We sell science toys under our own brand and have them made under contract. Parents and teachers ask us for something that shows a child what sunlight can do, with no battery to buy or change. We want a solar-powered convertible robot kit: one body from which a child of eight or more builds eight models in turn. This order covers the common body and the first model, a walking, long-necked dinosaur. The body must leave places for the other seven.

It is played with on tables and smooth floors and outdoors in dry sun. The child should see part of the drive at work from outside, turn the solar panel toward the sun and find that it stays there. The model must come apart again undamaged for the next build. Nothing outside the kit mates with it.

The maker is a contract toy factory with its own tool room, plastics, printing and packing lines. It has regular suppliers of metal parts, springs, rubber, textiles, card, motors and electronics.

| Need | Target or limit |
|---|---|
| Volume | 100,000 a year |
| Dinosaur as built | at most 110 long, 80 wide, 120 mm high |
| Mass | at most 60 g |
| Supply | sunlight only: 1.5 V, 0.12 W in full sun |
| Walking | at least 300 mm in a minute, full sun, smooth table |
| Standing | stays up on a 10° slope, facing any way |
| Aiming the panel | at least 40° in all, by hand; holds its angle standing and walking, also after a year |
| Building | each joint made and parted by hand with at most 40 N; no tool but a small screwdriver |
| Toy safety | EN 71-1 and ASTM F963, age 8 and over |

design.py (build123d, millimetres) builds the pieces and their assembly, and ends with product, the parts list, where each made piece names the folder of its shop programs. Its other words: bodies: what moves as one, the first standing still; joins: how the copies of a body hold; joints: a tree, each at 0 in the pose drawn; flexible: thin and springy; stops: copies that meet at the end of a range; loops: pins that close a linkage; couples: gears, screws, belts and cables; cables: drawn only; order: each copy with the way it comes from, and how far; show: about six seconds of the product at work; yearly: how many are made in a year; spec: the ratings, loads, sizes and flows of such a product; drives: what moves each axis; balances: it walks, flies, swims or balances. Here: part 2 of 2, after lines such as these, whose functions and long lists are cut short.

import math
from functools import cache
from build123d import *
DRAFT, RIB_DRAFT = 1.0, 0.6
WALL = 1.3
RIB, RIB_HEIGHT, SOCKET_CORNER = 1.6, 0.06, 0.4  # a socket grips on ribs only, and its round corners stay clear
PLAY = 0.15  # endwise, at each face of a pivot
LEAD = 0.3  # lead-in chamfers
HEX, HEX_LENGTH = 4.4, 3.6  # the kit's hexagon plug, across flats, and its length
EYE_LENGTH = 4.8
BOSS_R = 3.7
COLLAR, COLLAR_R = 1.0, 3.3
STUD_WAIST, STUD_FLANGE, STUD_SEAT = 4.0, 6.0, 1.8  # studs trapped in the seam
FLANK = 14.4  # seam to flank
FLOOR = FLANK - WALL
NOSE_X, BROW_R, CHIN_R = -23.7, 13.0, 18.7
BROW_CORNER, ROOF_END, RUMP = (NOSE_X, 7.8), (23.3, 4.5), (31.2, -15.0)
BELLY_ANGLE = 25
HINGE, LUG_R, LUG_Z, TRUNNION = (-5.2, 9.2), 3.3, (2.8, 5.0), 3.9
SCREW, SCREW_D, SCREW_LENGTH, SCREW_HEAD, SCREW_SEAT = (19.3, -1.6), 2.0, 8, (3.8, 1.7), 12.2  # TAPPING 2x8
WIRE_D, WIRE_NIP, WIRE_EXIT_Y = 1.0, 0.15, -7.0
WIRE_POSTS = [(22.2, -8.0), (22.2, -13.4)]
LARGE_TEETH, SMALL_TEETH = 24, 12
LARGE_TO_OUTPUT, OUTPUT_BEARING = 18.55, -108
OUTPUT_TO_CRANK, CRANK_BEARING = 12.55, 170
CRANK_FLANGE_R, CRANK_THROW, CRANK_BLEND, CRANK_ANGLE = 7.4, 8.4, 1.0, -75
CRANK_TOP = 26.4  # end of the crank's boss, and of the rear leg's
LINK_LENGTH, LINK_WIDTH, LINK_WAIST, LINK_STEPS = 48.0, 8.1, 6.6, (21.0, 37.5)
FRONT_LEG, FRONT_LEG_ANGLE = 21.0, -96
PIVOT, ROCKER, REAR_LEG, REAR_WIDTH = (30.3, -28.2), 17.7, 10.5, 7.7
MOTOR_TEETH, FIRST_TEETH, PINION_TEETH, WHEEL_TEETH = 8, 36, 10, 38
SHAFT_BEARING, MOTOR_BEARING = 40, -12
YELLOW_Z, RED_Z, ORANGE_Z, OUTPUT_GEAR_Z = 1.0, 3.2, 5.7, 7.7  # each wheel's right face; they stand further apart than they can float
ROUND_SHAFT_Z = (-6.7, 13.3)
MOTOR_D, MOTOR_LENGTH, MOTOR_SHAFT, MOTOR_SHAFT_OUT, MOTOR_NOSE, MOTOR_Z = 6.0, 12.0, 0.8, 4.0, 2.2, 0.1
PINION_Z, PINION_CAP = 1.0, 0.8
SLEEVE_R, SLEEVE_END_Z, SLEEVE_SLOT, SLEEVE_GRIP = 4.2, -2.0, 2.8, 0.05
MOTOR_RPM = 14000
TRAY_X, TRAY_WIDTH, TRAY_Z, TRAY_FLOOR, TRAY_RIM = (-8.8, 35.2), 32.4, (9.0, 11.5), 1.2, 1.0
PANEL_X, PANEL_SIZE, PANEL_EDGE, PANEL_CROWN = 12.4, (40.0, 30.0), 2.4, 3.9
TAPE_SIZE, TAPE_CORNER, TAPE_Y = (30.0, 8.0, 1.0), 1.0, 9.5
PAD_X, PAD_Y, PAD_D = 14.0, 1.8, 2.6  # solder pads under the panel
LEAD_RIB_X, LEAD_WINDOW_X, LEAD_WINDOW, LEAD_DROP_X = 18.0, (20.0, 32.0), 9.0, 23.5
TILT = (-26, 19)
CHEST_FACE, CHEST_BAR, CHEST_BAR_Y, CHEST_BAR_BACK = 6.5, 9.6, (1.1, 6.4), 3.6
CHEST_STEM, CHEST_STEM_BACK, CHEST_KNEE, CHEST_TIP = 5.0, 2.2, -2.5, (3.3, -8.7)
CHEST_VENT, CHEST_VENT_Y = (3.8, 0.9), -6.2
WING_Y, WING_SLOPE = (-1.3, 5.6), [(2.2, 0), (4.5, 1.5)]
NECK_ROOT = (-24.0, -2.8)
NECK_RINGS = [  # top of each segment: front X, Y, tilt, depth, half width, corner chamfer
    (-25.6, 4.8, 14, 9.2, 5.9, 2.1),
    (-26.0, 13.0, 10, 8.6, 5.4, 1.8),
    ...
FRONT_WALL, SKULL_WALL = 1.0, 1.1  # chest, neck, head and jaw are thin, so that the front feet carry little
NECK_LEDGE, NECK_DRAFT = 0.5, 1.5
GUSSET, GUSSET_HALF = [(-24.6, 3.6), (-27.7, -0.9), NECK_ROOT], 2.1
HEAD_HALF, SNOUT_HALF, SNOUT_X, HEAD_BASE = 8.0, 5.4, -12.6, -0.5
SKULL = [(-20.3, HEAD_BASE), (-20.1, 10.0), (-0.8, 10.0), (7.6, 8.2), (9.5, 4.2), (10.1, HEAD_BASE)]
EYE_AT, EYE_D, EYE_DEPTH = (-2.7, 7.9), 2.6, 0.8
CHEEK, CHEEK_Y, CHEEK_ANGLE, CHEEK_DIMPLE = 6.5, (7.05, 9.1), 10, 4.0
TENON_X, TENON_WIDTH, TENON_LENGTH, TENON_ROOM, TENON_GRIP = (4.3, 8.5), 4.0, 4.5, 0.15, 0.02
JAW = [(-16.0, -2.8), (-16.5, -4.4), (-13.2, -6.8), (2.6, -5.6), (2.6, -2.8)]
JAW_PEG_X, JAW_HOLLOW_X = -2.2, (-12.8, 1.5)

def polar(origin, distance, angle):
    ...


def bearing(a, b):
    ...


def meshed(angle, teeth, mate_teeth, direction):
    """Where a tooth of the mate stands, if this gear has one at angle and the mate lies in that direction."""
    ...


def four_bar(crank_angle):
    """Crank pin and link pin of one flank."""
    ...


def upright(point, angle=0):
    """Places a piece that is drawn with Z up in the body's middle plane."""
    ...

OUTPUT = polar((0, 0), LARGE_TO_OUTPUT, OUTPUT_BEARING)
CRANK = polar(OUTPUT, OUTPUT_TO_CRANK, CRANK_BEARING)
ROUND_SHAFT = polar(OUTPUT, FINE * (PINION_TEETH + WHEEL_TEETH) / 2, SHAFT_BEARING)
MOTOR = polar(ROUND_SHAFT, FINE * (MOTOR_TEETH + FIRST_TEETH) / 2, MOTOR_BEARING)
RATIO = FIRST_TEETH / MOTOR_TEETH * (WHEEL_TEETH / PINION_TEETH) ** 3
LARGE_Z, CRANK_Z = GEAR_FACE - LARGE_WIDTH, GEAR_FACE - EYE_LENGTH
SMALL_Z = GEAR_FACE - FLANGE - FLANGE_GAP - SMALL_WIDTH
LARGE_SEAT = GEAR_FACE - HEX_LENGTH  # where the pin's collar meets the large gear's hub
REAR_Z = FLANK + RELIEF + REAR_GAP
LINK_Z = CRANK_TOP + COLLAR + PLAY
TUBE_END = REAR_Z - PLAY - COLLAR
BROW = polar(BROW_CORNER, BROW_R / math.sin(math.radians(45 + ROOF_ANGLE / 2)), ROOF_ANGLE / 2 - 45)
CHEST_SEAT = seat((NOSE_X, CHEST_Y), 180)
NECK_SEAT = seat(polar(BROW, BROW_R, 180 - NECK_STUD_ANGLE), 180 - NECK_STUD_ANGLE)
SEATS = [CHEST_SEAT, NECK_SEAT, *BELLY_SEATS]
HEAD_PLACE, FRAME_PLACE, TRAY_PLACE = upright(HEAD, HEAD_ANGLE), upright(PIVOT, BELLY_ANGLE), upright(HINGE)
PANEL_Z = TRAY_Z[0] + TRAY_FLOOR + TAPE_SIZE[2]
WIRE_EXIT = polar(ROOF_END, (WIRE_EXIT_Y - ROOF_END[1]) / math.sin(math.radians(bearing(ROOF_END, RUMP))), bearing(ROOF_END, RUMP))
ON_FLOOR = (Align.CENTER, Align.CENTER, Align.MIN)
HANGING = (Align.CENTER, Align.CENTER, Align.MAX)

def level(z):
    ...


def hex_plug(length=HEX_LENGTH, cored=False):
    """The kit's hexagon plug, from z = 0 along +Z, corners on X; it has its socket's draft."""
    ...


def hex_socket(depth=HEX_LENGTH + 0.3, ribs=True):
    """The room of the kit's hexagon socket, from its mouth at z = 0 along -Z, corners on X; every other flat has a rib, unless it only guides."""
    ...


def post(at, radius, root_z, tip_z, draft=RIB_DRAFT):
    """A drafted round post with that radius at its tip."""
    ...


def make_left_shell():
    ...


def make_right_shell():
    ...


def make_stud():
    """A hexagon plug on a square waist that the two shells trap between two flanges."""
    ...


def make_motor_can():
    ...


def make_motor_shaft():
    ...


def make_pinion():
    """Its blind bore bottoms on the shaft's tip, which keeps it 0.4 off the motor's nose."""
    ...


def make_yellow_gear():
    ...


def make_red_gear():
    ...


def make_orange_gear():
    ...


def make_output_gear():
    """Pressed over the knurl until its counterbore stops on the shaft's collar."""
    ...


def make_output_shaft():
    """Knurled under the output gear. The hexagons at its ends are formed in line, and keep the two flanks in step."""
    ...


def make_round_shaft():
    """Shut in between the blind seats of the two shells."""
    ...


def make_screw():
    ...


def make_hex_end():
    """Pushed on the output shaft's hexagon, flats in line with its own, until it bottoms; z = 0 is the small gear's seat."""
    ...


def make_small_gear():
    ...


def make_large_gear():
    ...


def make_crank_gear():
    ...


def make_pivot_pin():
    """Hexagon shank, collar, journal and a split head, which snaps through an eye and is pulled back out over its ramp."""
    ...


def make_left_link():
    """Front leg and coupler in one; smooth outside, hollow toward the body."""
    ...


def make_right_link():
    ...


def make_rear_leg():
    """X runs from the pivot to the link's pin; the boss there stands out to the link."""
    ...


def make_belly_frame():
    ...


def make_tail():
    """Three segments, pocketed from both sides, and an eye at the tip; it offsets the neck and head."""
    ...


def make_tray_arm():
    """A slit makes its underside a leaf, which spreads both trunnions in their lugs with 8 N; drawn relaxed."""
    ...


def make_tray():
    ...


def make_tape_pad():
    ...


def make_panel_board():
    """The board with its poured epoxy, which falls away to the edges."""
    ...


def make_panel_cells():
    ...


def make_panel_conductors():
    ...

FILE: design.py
# ---- Chest, neck and head
def make_chest_plate():
    """Drawn on its stud's seat: Z forward, X across, Y up."""
    tip_half, tip_y = CHEST_TIP
    with BuildPart() as chest:
        with BuildSketch(level(CHEST_BAR_BACK)):  # wings that steady it on the body
            with Locations((0, sum(WING_Y) / 2)):
                with GridLocations(2 * (CHEST_BAR - 0.2) - WALL, 0, 2, 1):
                    Rectangle(WALL, WING_Y[1] - WING_Y[0])
        extrude(amount=-CHEST_BAR_BACK, taper=DRAFT)
        with BuildSketch(Plane.YZ):
            Polygon(*WING_SLOPE, (WING_Y[1], CHEST_BAR_BACK), (WING_Y[1], 0), align=None)
        extrude(amount=CHEST_BAR, both=True, mode=Mode.SUBTRACT)
        with BuildSketch(level(CHEST_BAR_BACK)):
            with Locations((0, sum(CHEST_BAR_Y) / 2)):
                RectangleRounded(2 * CHEST_BAR, CHEST_BAR_Y[1] - CHEST_BAR_Y[0], 0.9)
        extrude(amount=CHEST_FACE - CHEST_BAR_BACK, taper=DRAFT)
        fillet(chest.edges().group_by(Axis.Z)[-1], 0.6)
        with BuildSketch(level(CHEST_STEM_BACK)) as stem:
            Polygon((CHEST_STEM, 4.4), (-CHEST_STEM, 4.4), (-CHEST_STEM, CHEST_KNEE), (-tip_half, tip_y), (tip_half, tip_y), (CHEST_STEM, CHEST_KNEE), align=None)
            fillet(stem.vertices().group_by(Axis.Y)[0], 1.5)
        extrude(amount=CHEST_FACE - CHEST_STEM_BACK, taper=DRAFT)
        with BuildSketch(Plane.YZ):  # the stem slopes back to its tip
            Polygon((CHEST_KNEE, CHEST_FACE), (tip_y - 0.1, CHEST_STEM_BACK + 1.0), (tip_y - 0.1, CHEST_FACE), align=None)
        extrude(amount=CHEST_BAR, both=True, mode=Mode.SUBTRACT)
        with BuildSketch(level(CHEST_FACE)):
            with Locations((0, CHEST_VENT_Y)):
                Rectangle(*CHEST_VENT)
        extrude(amount=CHEST_STEM_BACK + 1.8 - CHEST_FACE, mode=Mode.SUBTRACT)
        with BuildSketch(level(CHEST_BAR_BACK)):  # the bar is hollow behind, each side of the stem
            with Locations((0, sum(CHEST_BAR_Y) / 2)):
                with GridLocations(CHEST_BAR + CHEST_STEM - WALL - 0.2, 0, 2, 1):
                    Rectangle(CHEST_BAR - CHEST_STEM - WALL - 0.4, CHEST_BAR_Y[1] - CHEST_BAR_Y[0] - 2 * FRONT_WALL)
        extrude(amount=CHEST_FACE - CHEST_BAR_BACK - FRONT_WALL, taper=DRAFT, mode=Mode.SUBTRACT)
        add(post((0, 0), BOSS_R, CHEST_STEM_BACK, COLLAR, DRAFT))
        with Locations(Pos(0, 0, COLLAR) * Rot(180, 0, 0)):
            add(hex_socket(), mode=Mode.SUBTRACT)
    return chest.part


def ring_plane(x, y, tilt):
    """A cross plane of the neck in the neck's own frame: X rearward from the front face, Y across."""
    return Plane(NECK_SEAT.inverse() * upright((x, y), tilt))


def neck_section(front, rear, half, corner):
    """Chamfered toward the front, and widening toward the rear for draft."""
    wide = half + (rear - front - corner) * math.tan(math.radians(NECK_DRAFT))
    side = [(front, half - corner), (front + corner, half), (rear, wide)]
    with BuildSketch() as section:
        Polygon(*[(x, -y) for x, y in side], *side[::-1], align=None)
    return section.sketch


def neck_hollow(wall):
    """The neck is open behind."""
    with BuildPart() as hollow:
        loft([ring_plane(*ring[:3]) * neck_section(NECK_LEDGE + wall, ring[3] + 4, upper[4] - wall, upper[5] - wall / 2 * (upper[5] > 1))
              for ring, upper in zip(NECK_RINGS, NECK_RINGS[1:] + NECK_RINGS[-1:])], ruled=True)
    return hollow.part


def neck_channel():
    """The hollow, less a cored block across it that holds the stud's socket."""
    with BuildPart() as block:
        with BuildSketch(level(20)):
            with Locations((0, HEX / 2 + WALL + 0.6)):
                Rectangle(30, 30, align=(Align.CENTER, Align.MAX))
        extrude(amount=-30, taper=RIB_DRAFT)
        add(post((0, 0), HEX / 2 - 0.3, 0, 20), mode=Mode.SUBTRACT)
    with BuildPart() as channel:
        add(neck_hollow(FRONT_WALL))
        add(block.part, mode=Mode.SUBTRACT)
    return channel.part


def make_neck():
    """Drawn on its stud's seat: Z along the stud, X across."""
    body_frame = NECK_SEAT.inverse()
    head_frame = Plane(body_frame * HEAD_PLACE)
    with BuildPart() as neck:
        lower = ring_plane(*polar(NECK_ROOT, -NECK_LEDGE, NECK_RINGS[0][2]), NECK_RINGS[0][2]), NECK_RINGS[0][3]
        for x, y, tilt, depth, half, corner in NECK_RINGS:
            plane = ring_plane(x, y, tilt)
            loft([lower[0] * neck_section(NECK_LEDGE, lower[1], half + 0.1, corner), plane * neck_section(0, depth, half, corner)], ruled=True)
            lower = plane, depth
        x0, x1 = TENON_X
        loft([plane * neck_section(0, depth, half, corner), head_frame.offset(HEAD_BASE) * neck_section(x0 - 0.6, x1, half - 0.1, corner)], ruled=True)
        with BuildSketch(head_frame.offset(HEAD_BASE)):
            with Locations(((x0 + x1) / 2, 0)):
                Rectangle(x1 - x0, TENON_WIDTH)
        extrude(amount=TENON_LENGTH, taper=RIB_DRAFT)
        chamfer(neck.faces().sort_by(Axis(head_frame.origin, head_frame.z_dir))[-1].edges(), LEAD)
        with BuildSketch(Plane(body_frame)):
            Polygon(*GUSSET, align=None)
        extrude(amount=GUSSET_HALF, both=True)
        # saddle on the body's brow, room for the stud's flange, channel and socket
        with BuildSketch(Plane(body_frame)):
            with Locations(BROW):
                Circle(BROW_R + 0.05)
        extrude(amount=FLANK, both=True, mode=Mode.SUBTRACT)
        with Locations((0, 0, COLLAR)):
            Box(STUD_FLANGE + 0.4, STUD_FLANGE + 0.2, 3, align=HANGING, mode=Mode.SUBTRACT)
        add(neck_channel(), mode=Mode.SUBTRACT)
        with Locations(Pos(0, 0, COLLAR) * Rot(180, 0, 0)):
            add(hex_socket(), mode=Mode.SUBTRACT)
    return neck.part


@cache
def skull_form(inset=0.0):
    """Side outline and drafted plan, one cut by the other."""
    front, rear, base = SKULL[0][0], SKULL[-1][0], HEAD_BASE - 1.5 * inset
    with BuildPart() as form:
        with BuildSketch(Plane.XZ) as side:
            Polygon((rear, base), *SKULL[-2:0:-1], (front, base), align=None)
            for corner, radius in zip(SKULL[1:5], (1.9, 8, 2, 8)):
                fillet(side.vertices().sort_by_distance((*corner, 0))[0], radius)
            if inset:
                offset(amount=-inset, kind=Kind.INTERSECTION)
            else:
                fillet(side.vertices().sort_by_distance((*SKULL[0], 0))[0], 2.0)
        extrude(amount=HEAD_HALF + 1, both=True)
        extrude(level(HEAD_BASE) * head_plan(front - 1, inset), 12, taper=RIB_DRAFT, mode=Mode.INTERSECT)
    return form.part


@cache
def head_plan(front, inset):
    """Parallel cheeks and a snout that narrows to the nose."""
    narrowing = (HEAD_HALF - SNOUT_HALF) * (SNOUT_X - front) / (SNOUT_X - SKULL[0][0])
    side = [(front, HEAD_HALF - narrowing - inset), (SNOUT_X, HEAD_HALF - inset), (12, HEAD_HALF - inset)]
    with BuildSketch() as plan:
        Polygon(*[(x, -y) for x, y in side], *side[::-1], align=None)
        fillet([v for v in plan.vertices() if abs(v.X - SNOUT_X) < 0.01], 6)
    return plan.sketch


def tenon_socket():
    """The room of the head's socket for the neck, from z = 0 along +Z; each wall has a rib."""
    length, depth = TENON_X[1] - TENON_X[0], TENON_LENGTH + 0.3
    with BuildPart() as socket:
        with BuildSketch():
            RectangleRounded(length + 2 * TENON_ROOM, TENON_WIDTH + 2 * TENON_ROOM, SOCKET_CORNER)
        extrude(amount=depth, taper=RIB_DRAFT)
        with PolarLocations(TENON_WIDTH / 2, 4):
            Box(1, RIB, depth, align=ON_FLOOR, mode=Mode.SUBTRACT)
        with BuildSketch():
            Rectangle(length - TENON_GRIP, TENON_WIDTH - TENON_GRIP)
        extrude(amount=depth, taper=RIB_DRAFT)
    return socket.part


def make_head():
    x0, x1 = TENON_X
    with BuildPart() as room:  # hollow from below, round the sockets of neck and jaw
        add(skull_form(SKULL_WALL))
        add(post((JAW_PEG_X, 0), BOSS_R - 0.1, 12, HEAD_BASE), mode=Mode.SUBTRACT)
        with BuildSketch(level(HEAD_BASE - 1)):  # the nose keeps the full wall, for its rounded lip
            with Locations((SKULL[0][0], 0)):
                Rectangle(2 * WALL, 2 * HEAD_HALF)
        extrude(amount=12, taper=-DRAFT, mode=Mode.SUBTRACT)
        with BuildSketch(level(12)):
            with Locations((x0 - WALL - 0.2, 0)):
                Rectangle(10, TENON_WIDTH + 2 * WALL + 0.3, align=(Align.MIN, Align.CENTER))
        extrude(amount=HEAD_BASE - 12, taper=RIB_DRAFT, mode=Mode.SUBTRACT)
        with BuildSketch(level(EYE_AT[1] - EYE_D / 2 - FRONT_WALL)):  # a pad behind each eye
            with Locations((EYE_AT[0], 0)):
                with GridLocations(0, 2 * HEAD_HALF, 1, 2):
                    Rectangle(EYE_D + 2 * FRONT_WALL, 2 * (EYE_DEPTH + FRONT_WALL))
        extrude(amount=2 * EYE_D, taper=-RIB_DRAFT, mode=Mode.SUBTRACT)
    with BuildPart() as head:
        add(skull_form())
        cheeks = [f for f in head.faces() if abs(f.normal_at().Y) > 0.9]
        fillet([e for f in cheeks for e in f.edges() if sum(any(e.is_same(o) for o in c.edges()) for c in cheeks) == 1 and e.center().Z > HEAD_BASE + 0.01], 0.4)
        add(room.part, mode=Mode.SUBTRACT)
        with Locations(Pos(JAW_PEG_X, 0, HEAD_BASE) * Rot(180, 0, 0)):
            add(hex_socket(9.0), mode=Mode.SUBTRACT)
        with Locations(((x0 + x1) / 2, 0, HEAD_BASE)):
            add(tenon_socket(), mode=Mode.SUBTRACT)
        for side in (1, -1):
            with BuildSketch(Plane.XZ.offset(side * CHEEK_Y[0])):
                RegularPolygon(CHEEK / 2, 6, major_radius=False, rotation=CHEEK_ANGLE)
            extrude(amount=side * (CHEEK_Y[1] - CHEEK_Y[0]))
            with BuildSketch(Plane.XZ.offset(side * CHEEK_Y[1])):
                Circle(CHEEK_DIMPLE / 2)
            extrude(amount=-side * 0.7, mode=Mode.SUBTRACT)
            with BuildSketch(Plane.XZ.offset(side * HEAD_HALF)):
                with Locations(EYE_AT):
                    Circle(EYE_D / 2)
            extrude(amount=-side * EYE_DEPTH, mode=Mode.SUBTRACT)
    return head.part


def make_jaw():
    top = JAW[0][1]
    with BuildPart() as jaw:
        with BuildSketch(Plane.XZ) as side:
            Polygon(*JAW, align=None)
            fillet([v for v in side.vertices() if v.X < SNOUT_X], 0.8)
        extrude(amount=HEAD_HALF, both=True)
        extrude(level(top) * head_plan(SKULL[0][0], 0.1), -6, taper=DRAFT, mode=Mode.INTERSECT)
        with BuildSketch(level(-8)):  # hollow from below
            with Locations((sum(JAW_HOLLOW_X) / 2, 0)):
                RectangleRounded(JAW_HOLLOW_X[1] - JAW_HOLLOW_X[0], 2 * (CHEEK_Y[0] - FRONT_WALL), 1.0)
        extrude(amount=top - FRONT_WALL + 8, taper=DRAFT, mode=Mode.SUBTRACT)
        for side in (1, -1):  # room for the cheek nuts
            with BuildSketch(Plane.XZ.offset(side * (CHEEK_Y[0] - 0.1))):
                RegularPolygon(CHEEK / 2 + 0.1, 6, major_radius=False, rotation=CHEEK_ANGLE)
            extrude(amount=side * 3, mode=Mode.SUBTRACT)
        add(post((JAW_PEG_X, 0), 3.0, top, HEAD_BASE, DRAFT))
        with Locations((JAW_PEG_X, 0, HEAD_BASE)):
            add(hex_plug())
        add(post((JAW_PEG_X, 0), 1.1, top - FRONT_WALL, HEAD_BASE + HEX_LENGTH - FRONT_WALL), mode=Mode.SUBTRACT)
    return jaw.part


SIDES = (1, -1)
CRANK_AT = {1: CRANK_ANGLE, -1: CRANK_ANGLE + 180}
CRANK_PIN = {side: four_bar(CRANK_AT[side])[0] for side in SIDES}
LINK_PIN = {side: four_bar(CRANK_AT[side])[1] for side in SIDES}
LINK_AT = {side: bearing(CRANK_PIN[side], LINK_PIN[side]) for side in SIDES}
ROCKER_AT = {side: bearing(PIVOT, LINK_PIN[side]) for side in SIDES}
SMALL_TOOTH = meshed(CRANK_ANGLE, SMALL_TEETH, SMALL_TEETH, CRANK_BEARING + 180)
SMALL_AT = SMALL_TOOTH % (360 / SMALL_TEETH) - 180 / SMALL_TEETH
LARGE_AT = meshed(SMALL_TOOTH, SMALL_TEETH, LARGE_TEETH, OUTPUT_BEARING + 180) % (360 / LARGE_TEETH) - 180 / LARGE_TEETH - 90
ORANGE_AT = meshed(0, WHEEL_TEETH, PINION_TEETH, SHAFT_BEARING)
RED_AT = meshed(ORANGE_AT, WHEEL_TEETH, PINION_TEETH, SHAFT_BEARING + 180)
YELLOW_AT = meshed(RED_AT, WHEEL_TEETH, PINION_TEETH, SHAFT_BEARING)
PINION_AT = meshed(YELLOW_AT, FIRST_TEETH, MOTOR_TEETH, MOTOR_BEARING)
FRONT_FOOT = polar(CRANK_PIN[1], FRONT_LEG, LINK_AT[1] + FRONT_LEG_ANGLE)
STANCE = Pos(0, 0, LINK_WIDTH / 2 - FRONT_FOOT[1]) * Rot(90, 0, 0)


def on(at, z, angle=0, side=1):
    """Places a piece on an axis across the body, with its Z pointing out of that flank."""
    return STANCE * Pos(*at, side * z) * Rot(0, 0, angle) * Rot(0 if side > 0 else 180, 0, 0)


def spot(x, y, z=0, place=Location()):
    return list((STANCE * place * Pos(x, y, z)).position)


def way(x, y, z=0, place=Location()):
    return list(Vector(spot(x, y, z, place)) - Vector(spot(0, 0, 0, place)))


if __name__ == "__main__":
    stud, pin, hex_end, tape = make_stud(), make_pivot_pin(), make_hex_end(), make_tape_pad()
    small_gear, large_gear, crank_gear, rear_leg = make_small_gear(), make_large_gear(), make_crank_gear(), make_rear_leg()
    panel = STANCE * TRAY_PLACE * Pos(PANEL_X, 0, PANEL_Z)
    assembly = Compound(children=[
        STANCE * make_left_shell(),  # Left shell-1
        STANCE * make_right_shell(),  # Right shell-1
        on(SCREW, SCREW_SEAT, 0, -1) * make_screw(),  # Screw-1
        *[STANCE * place * stud for place in SEATS],  # Stud
        on(MOTOR, MOTOR_Z) * make_motor_can(),  # Motor can-1
        on(MOTOR, MOTOR_Z) * make_motor_shaft(),  # Motor shaft-1
        on(MOTOR, PINION_Z, PINION_AT) * make_pinion(),  # Pinion-1
        on(ROUND_SHAFT, ROUND_SHAFT_Z[0]) * make_round_shaft(),  # Round shaft-1
        on(ROUND_SHAFT, YELLOW_Z, YELLOW_AT) * make_yellow_gear(),  # Yellow gear-1
        on(OUTPUT, RED_Z, RED_AT) * make_red_gear(),  # Red gear-1
        on(ROUND_SHAFT, ORANGE_Z, ORANGE_AT) * make_orange_gear(),  # Orange gear-1
        on(OUTPUT, OUTPUT_GEAR_Z) * make_output_gear(),  # Output gear-1
        on(OUTPUT, 0, SMALL_AT) * make_output_shaft(),  # Output shaft-1
        *[on(OUTPUT, SMALL_Z, SMALL_AT, side) * hex_end for side in SIDES],  # Hex end
        *[on(OUTPUT, SMALL_Z, SMALL_AT, side) * small_gear for side in SIDES],  # Small gear
        *[on((0, 0), LARGE_Z, LARGE_AT, side) * large_gear for side in SIDES],  # Large gear
        *[on(CRANK, CRANK_Z, CRANK_AT[side], side) * crank_gear for side in SIDES],  # Crank gear
        *[on((0, 0), LARGE_SEAT, LARGE_AT, side) * Rot(180, 0, 0) * pin for side in SIDES],  # Pivot pin
        *[on(CRANK, CRANK_Z - PLAY - COLLAR, 130, side) * pin for side in SIDES],  # Pivot pin
        *[on(CRANK_PIN[side], CRANK_TOP, CRANK_AT[side] + 120, side) * pin for side in SIDES],  # Pivot pin
        *[on(PIVOT, TUBE_END, BELLY_ANGLE + 120, side) * pin for side in SIDES],  # Pivot pin
        *[on(LINK_PIN[side], CRANK_TOP, ROCKER_AT[side] + 60, side) * pin for side in SIDES],  # Pivot pin
        on(CRANK_PIN[1], LINK_Z, LINK_AT[1]) * make_left_link(),  # Left link-1
        on(CRANK_PIN[-1], -LINK_Z, LINK_AT[-1]) * make_right_link(),  # Right link-1
        *[on(PIVOT, REAR_Z, ROCKER_AT[side], side) * rear_leg for side in SIDES],  # Rear leg
        STANCE * FRAME_PLACE * make_belly_frame(),  # Belly frame-1
        STANCE * FRAME_PLACE * make_tail(),  # Tail-1
        STANCE * TRAY_PLACE * make_tray_arm(),  # Tray arm-1
        STANCE * TRAY_PLACE * make_tray(),  # Tray-1
        *[panel * Pos(0, side * TAPE_Y, -TAPE_SIZE[2]) * tape for side in SIDES],  # Tape pad
        panel * make_panel_board(),  # Panel board-1
        panel * make_panel_cells(),  # Panel cells-1
        panel * make_panel_conductors(),  # Panel conductors-1
        STANCE * CHEST_SEAT * make_chest_plate(),  # Chest plate-1
        STANCE * NECK_SEAT * make_neck(),  # Neck-1
        STANCE * HEAD_PLACE * make_head(),  # Head-1
        STANCE * HEAD_PLACE * make_jaw(),  # Jaw-1
    ])

ORANGE, BLACK, WHITE, GREY = "#f5862a plastic", "#262626 plastic", "#f2f2ee plastic", "#8f9092 plastic"
ABS, POM = "ABS", "acetal (POM)"
MOTOR_NAME = "coreless motor 6 x 12, shaft 0.8, 1.2 V, 14000 rpm"
PANEL_NAME = "small solar panel 1.5 V 0.12 W, 40 x 30, epoxy"
MADE = {
    "Left shell": (ABS, ORANGE), "Right shell": (ABS, ORANGE), "Stud": (ABS, ORANGE), "Hex end": (ABS, ORANGE),
    "Belly frame": (ABS, ORANGE), "Tray": (ABS, ORANGE), "Head": (ABS, ORANGE), "Jaw": (ABS, ORANGE),
    "Left link": (ABS, BLACK), "Right link": (ABS, BLACK), "Rear leg": (ABS, BLACK), "Chest plate": (ABS, BLACK), "Neck": (ABS, BLACK),
    "Small gear": (POM, WHITE), "Large gear": (POM, WHITE), "Crank gear": (POM, WHITE),
    "Pivot pin": (POM, GREY), "Tail": (POM, GREY),
    "Pinion": (POM, WHITE), "Yellow gear": (POM, "#f0d020 plastic"), "Red gear": (POM, "#c8201e plastic"),
    "Orange gear": (POM, "#f07818 plastic"), "Output gear": (POM, WHITE),
    "Output shaft": ("cold-heading steel C10C", "nickel"), "Round shaft": ("cold-heading steel C10C", "nickel"),
    "Tape pad": ("foam", "white foam")}
LEFT, RIGHT = way(0, 0, 1), way(0, 0, -1)
OUT = {1: LEFT, -1: RIGHT}
FLANKS = [(1, 1, "left", "Left"), (-1, 2, "right", "Right")]  # side, number of its copies, names
FRAME_DOWN, TRAY_UP, HEAD_UP = way(0, 0, -1, FRAME_PLACE), way(0, 0, 1, TRAY_PLACE), way(0, 0, 1, HEAD_PLACE)
PANEL_PARTS = ["Panel board-1", "Panel cells-1", "Panel conductors-1"]


def hinge(name, parent, at, z=0, **more):
    return {"name": name, "type": "hinge", "on": parent, "moves": name, "at": spot(*at, z), "axis": LEFT, **more}


def put(copies, direction, travel):
    return {"put": copies.split(", "), "from": direction, "travel": travel}


def lead(finish, side, loop):
    """From a pad under the panel, over the rib, in a slack loop behind the body, through the seam and between the posts to the motor."""
    exit_way, z = polar((0, 0), 1, bearing(ROOF_END, RUMP) - 90), side * (WIRE_D - WIRE_NIP) / 2
    return {"d": WIRE_D, "finish": finish, "through": [
        *[["tray", spot(x, -side * PAD_Y, PANEL_Z - (WIRE_D - WIRE_NIP) / 2, TRAY_PLACE), way(1, 0)] for x in (PAD_X, LEAD_WINDOW_X[0])],
        ["tray", spot(LEAD_DROP_X, 1.5 - side * PAD_Y, TRAY_Z[0] - 2, TRAY_PLACE), way(0, -0.8, -0.6)],
        *[["body", spot(*at), way(*heading)] for at, heading in loop],
        ["body", spot(*polar(WIRE_EXIT, 1.0, bearing(ROOF_END, RUMP) + 90), z), way(*exit_way)],
        ["body", spot(*polar(WIRE_EXIT, 2.0, bearing(ROOF_END, RUMP) - 90), z), way(*exit_way)],
        ["body", spot(WIRE_POSTS[0][0], (WIRE_POSTS[0][1] + WIRE_POSTS[1][1]) / 2 + z, -8.5), way(-0.4, -0.3, -0.9)],
        ["body", spot(MOTOR[0] + SLEEVE_R, MOTOR[1] + z, WIRE_D / 2 + 0.1 - FLOOR), way(-1, 0, 0)],
        ["body", spot(MOTOR[0], MOTOR[1] + z, MOTOR_Z - MOTOR_LENGTH), way(-0.7, 0, 0.7)]]}


product = {
    "name": "Eight-in-one solar robot kit, dinosaur",
    "yearly": 100000,
    "pieces": {
        **{name: {"folder": name.lower().replace(" ", "_"), "material": material, "finish": finish} for name, (material, finish) in MADE.items()},
        "Tray arm": {"folder": "tray_arm", "material": POM, "finish": "#6c6e72 plastic", "flexible": True},  # only its 1.6 mm leaf flexes
        "Screw": {"bought": "TAPPING 2x8"},
        "Motor can": {"bought": MOTOR_NAME, "material": "steel, nickel plated", "finish": "nickel", "grams": 1.3},
        "Motor shaft": {"bought": MOTOR_NAME, "material": "stainless steel", "finish": "steel", "grams": 0.07},
        "Panel board": {"bought": PANEL_NAME, "material": "fibreglass and epoxy", "finish": "#141416 plastic", "grams": 6.3},
        "Panel cells": {"bought": PANEL_NAME, "material": "silicon", "finish": "#161a48 plastic", "grams": 0.3},
        "Panel conductors": {"bought": PANEL_NAME, "material": "tinned copper", "finish": "tinned", "grams": 0.1}},
    "bodies": {
        "body": ["Left shell-1"],
        "rotor": ["Motor shaft-1", "Pinion-1"],
        "yellow gear": ["Yellow gear-1"], "red gear": ["Red gear-1"], "orange gear": ["Orange gear-1"],
        "output": ["Output shaft-1", "Output gear-1", "Hex end-1", "Hex end-2", "Small gear-1", "Small gear-2"],
        **{f"{name} large gear": [f"Large gear-{n}", f"Pivot pin-{n}"] for _, n, name, _ in FLANKS},
        **{f"{name} crank": [f"Crank gear-{n}", f"Pivot pin-{n + 4}"] for _, n, name, _ in FLANKS},
        **{f"{name} front leg": [f"{title} link-1"] for _, _, name, title in FLANKS},
        **{f"{name} rear leg": [f"Rear leg-{n}", f"Pivot pin-{n + 8}"] for _, n, name, _ in FLANKS},
        "tray": ["Tray arm-1", "Tray-1", "Tape pad-1", "Tape pad-2", *PANEL_PARTS]},

    "joins": [
        # the push fits hold by friction alone; their ribs are tried in, in the mould, until they grip
        *[[a, b, "press"] for a, b in (
            ("Right shell-1", "Left shell-1"), ("Motor can-1", "Right shell-1"), ("Pinion-1", "Motor shaft-1"),
            ("Output gear-1", "Output shaft-1"),
            ("Chest plate-1", "Stud-1"), ("Neck-1", "Stud-2"), ("Belly frame-1", "Stud-3"),
            ("Tail-1", "Belly frame-1"), ("Head-1", "Neck-1"), ("Jaw-1", "Head-1"), ("Tray-1", "Tray arm-1"))],
        *[[a, b, "press"] for _, n, _, title in FLANKS for a, b in (
            (f"Hex end-{n}", "Output shaft-1"), (f"Small gear-{n}", f"Hex end-{n}"), (f"Pivot pin-{n}", f"Large gear-{n}"),
            (f"Pivot pin-{n + 2}", f"{title} shell-1"), (f"Pivot pin-{n + 4}", f"Crank gear-{n}"),
            (f"Pivot pin-{n + 8}", f"Rear leg-{n}"), (f"Pivot pin-{n + 6}", "Belly frame-1"))],
        *[[a, b, "snap"] for _, n, _, title in FLANKS for a, b in (
            (f"Pivot pin-{n}", f"{title} shell-1"), (f"Pivot pin-{n + 2}", f"Crank gear-{n}"), (f"Pivot pin-{n + 4}", f"{title} link-1"),
            (f"Pivot pin-{n + 6}", f"Rear leg-{n}"), (f"Pivot pin-{n + 8}", f"{title} link-1"))],
        *[[f"Tape pad-{n}", other, "glue"] for n in (1, 2) for other in ("Tray-1", "Panel board-1")],  # the pads are self-adhesive
        ["Panel cells-1", "Panel board-1", "glue"]],  # the panel's maker pots the cells in epoxy
    "joints": [
        hinge("output", "body", OUTPUT),
        hinge("orange gear", "body", ROUND_SHAFT, ORANGE_Z), hinge("red gear", "body", OUTPUT, RED_Z),
        hinge("yellow gear", "body", ROUND_SHAFT, YELLOW_Z), hinge("rotor", "body", MOTOR),
        *[joint for side, _, name, _ in FLANKS for joint in (
            hinge(f"{name} large gear", "body", (0, 0), side * FLANK),
            hinge(f"{name} crank", "body", CRANK, side * (CRANK_Z + EYE_LENGTH / 2)),
            hinge(f"{name} front leg", f"{name} crank", CRANK_PIN[side], side * (LINK_Z + EYE_LENGTH / 2)),
            hinge(f"{name} rear leg", "body", PIVOT, side * (REAR_Z + EYE_LENGTH / 2)))],
        hinge("tray", "body", HINGE, range=list(TILT), holds_by=["Tray arm-1", "Left shell-1"])],  # and by the right shell's lug alike
    "stops": [{"joint": "tray", "at": TILT[0], "between": ["Tray-1", "Left shell-1"]},
              {"joint": "tray", "at": TILT[1], "between": ["Tray-1", "Neck-1"]}],
    "loops": [{"between": [f"{name} front leg", f"{name} rear leg"], "at": spot(*LINK_PIN[side], side * (LINK_Z + EYE_LENGTH / 2)), "axis": LEFT} for side, _, name, _ in FLANKS],
    "couples": [
        {"follows": "orange gear", "drive": "output", "ratio": -WHEEL_TEETH / PINION_TEETH, "between": ["Orange gear-1", "Output gear-1"]},
        {"follows": "red gear", "drive": "orange gear", "ratio": -WHEEL_TEETH / PINION_TEETH, "between": ["Red gear-1", "Orange gear-1"]},
        {"follows": "yellow gear", "drive": "red gear", "ratio": -WHEEL_TEETH / PINION_TEETH, "between": ["Yellow gear-1", "Red gear-1"]},
        {"follows": "rotor", "drive": "yellow gear", "ratio": -FIRST_TEETH / MOTOR_TEETH, "between": ["Pinion-1", "Yellow gear-1"]},
        *[couple for _, n, name, _ in FLANKS for couple in (
            {"follows": f"{name} large gear", "drive": "output", "ratio": -SMALL_TEETH / LARGE_TEETH, "between": [f"Large gear-{n}", f"Small gear-{n}"]},
            {"follows": f"{name} crank", "drive": "output", "ratio": -1, "between": [f"Crank gear-{n}", f"Small gear-{n}"]})]],
    # The motor gives 0.8 mN m per A above 20 mA; the panel's 80 mA limits it. Four stages pass two thirds.
    "drives": [{"joint": "output", "by": ["Motor can-1", "Motor shaft-1"], "rated": 0.005, "peak": 0.0078, "speed": round(MOTOR_RPM / RATIO * 6)}],
    "balances": True,
    # One rail: the solar panel, 1.5 V and 80 mA in full sun, straight to the one motor.
    # Red lead: plus pad to the motor's plus brush. Black lead: minus brush back to the minus pad.
    # Panel and motor come soldered together as one set, so the builder makes no connection and cannot swap the poles.
    # The kit has no plug, driver, switch, sensor or stop button: shading the panel stops it.
    "cables": [
        lead("red plastic", 1, [((18.5, 12.5, -2.6), (0.2, -1, -0.4)), ((23.0, 8.2, -1.6), (1, -0.1, 1)), ((29.0, 7.4, 2), (1, -0.3)), ((34.9, 0.5, 2), (0, -1))]),
        lead("black plastic", -1, [((18.6, 13.0, -6.1), (0.4, -1, -0.7)), ((24.0, 9.4, -5.9), (1, 0.1, 0.8)), ((30.5, 6.9, -1), (1, -0.7)), ((33.9, -0.5, -1), (0, -1))])],
    "order": [
        {"group": "motor", "steps": [{"put": ["Motor can-1", "Motor shaft-1"]}, put("Pinion-1", LEFT, 8)]},
        # The wired motor is dropped through the tray's window first; then the panel goes down on its tape.
        {"group": "panel", "steps": [{"put": ["Tray-1"]}, put("Tape pad-1, Tape pad-2", TRAY_UP, 5), put(", ".join(PANEL_PARTS), TRAY_UP, 8)]},
        {"put": ["Left shell-1"]},
        {"group": "output shaft", "steps": [{"put": ["Output shaft-1"]}, put("Output gear-1", LEFT, 15)]},
        put("@output shaft", RIGHT, 40),
        *[put(copy, RIGHT, 40) for copy in ("Round shaft-1", "Orange gear-1", "Red gear-1", "Yellow gear-1", "Stud-1, Stud-2, Stud-3, Stud-4", "Tray arm-1")],
        # The leads are laid in the sleeve's split, between the posts and in the seam's notch before the body is closed.
        {"group": "motor half", "steps": [{"put": ["Right shell-1"]}, put("@motor", LEFT, 20)]},
        put("@motor half", RIGHT, 40),
        put("Screw-1", RIGHT, 15),
        put("@panel", TRAY_UP, 12),
        {"group": "belly", "steps": [{"put": ["Belly frame-1"]}, put("Tail-1", [-v for v in FRAME_DOWN], 30)]},
        put("@belly", FRAME_DOWN, 25),
        # Timing: the small gears' teeth stand in line, so one crank goes on with its boss toward its small gear and the other away.
        *[put(copy, OUT[side], 20) for side, n, _, title in FLANKS for copy in (
            f"Hex end-{n}", f"Small gear-{n}", f"Pivot pin-{n}", f"Large gear-{n}", f"Pivot pin-{n + 6}", f"Rear leg-{n}",
            f"Pivot pin-{n + 2}", f"Crank gear-{n}", f"Pivot pin-{n + 4}", f"Pivot pin-{n + 8}", f"{title} link-1")],
        put("Chest plate-1", way(0, 0, 1, CHEST_SEAT), 12),
        put("Neck-1", way(0, 0, 1, NECK_SEAT), 15),
        {"group": "head", "steps": [{"put": ["Head-1"]}, put("Jaw-1", [-v for v in HEAD_UP], 10)]},
        put("@head", HEAD_UP, 15)],
    "show": [{"move": {"tray": TILT[1] - 2}, "seconds": 0.7}, {"move": {"tray": -12}, "seconds": 0.8},
             {"move": {"output": -1080}, "seconds": 4.2, "steady": True}],
    "spec": {"grams": 50, "volts": 1.5, "watts": 0.12},
}
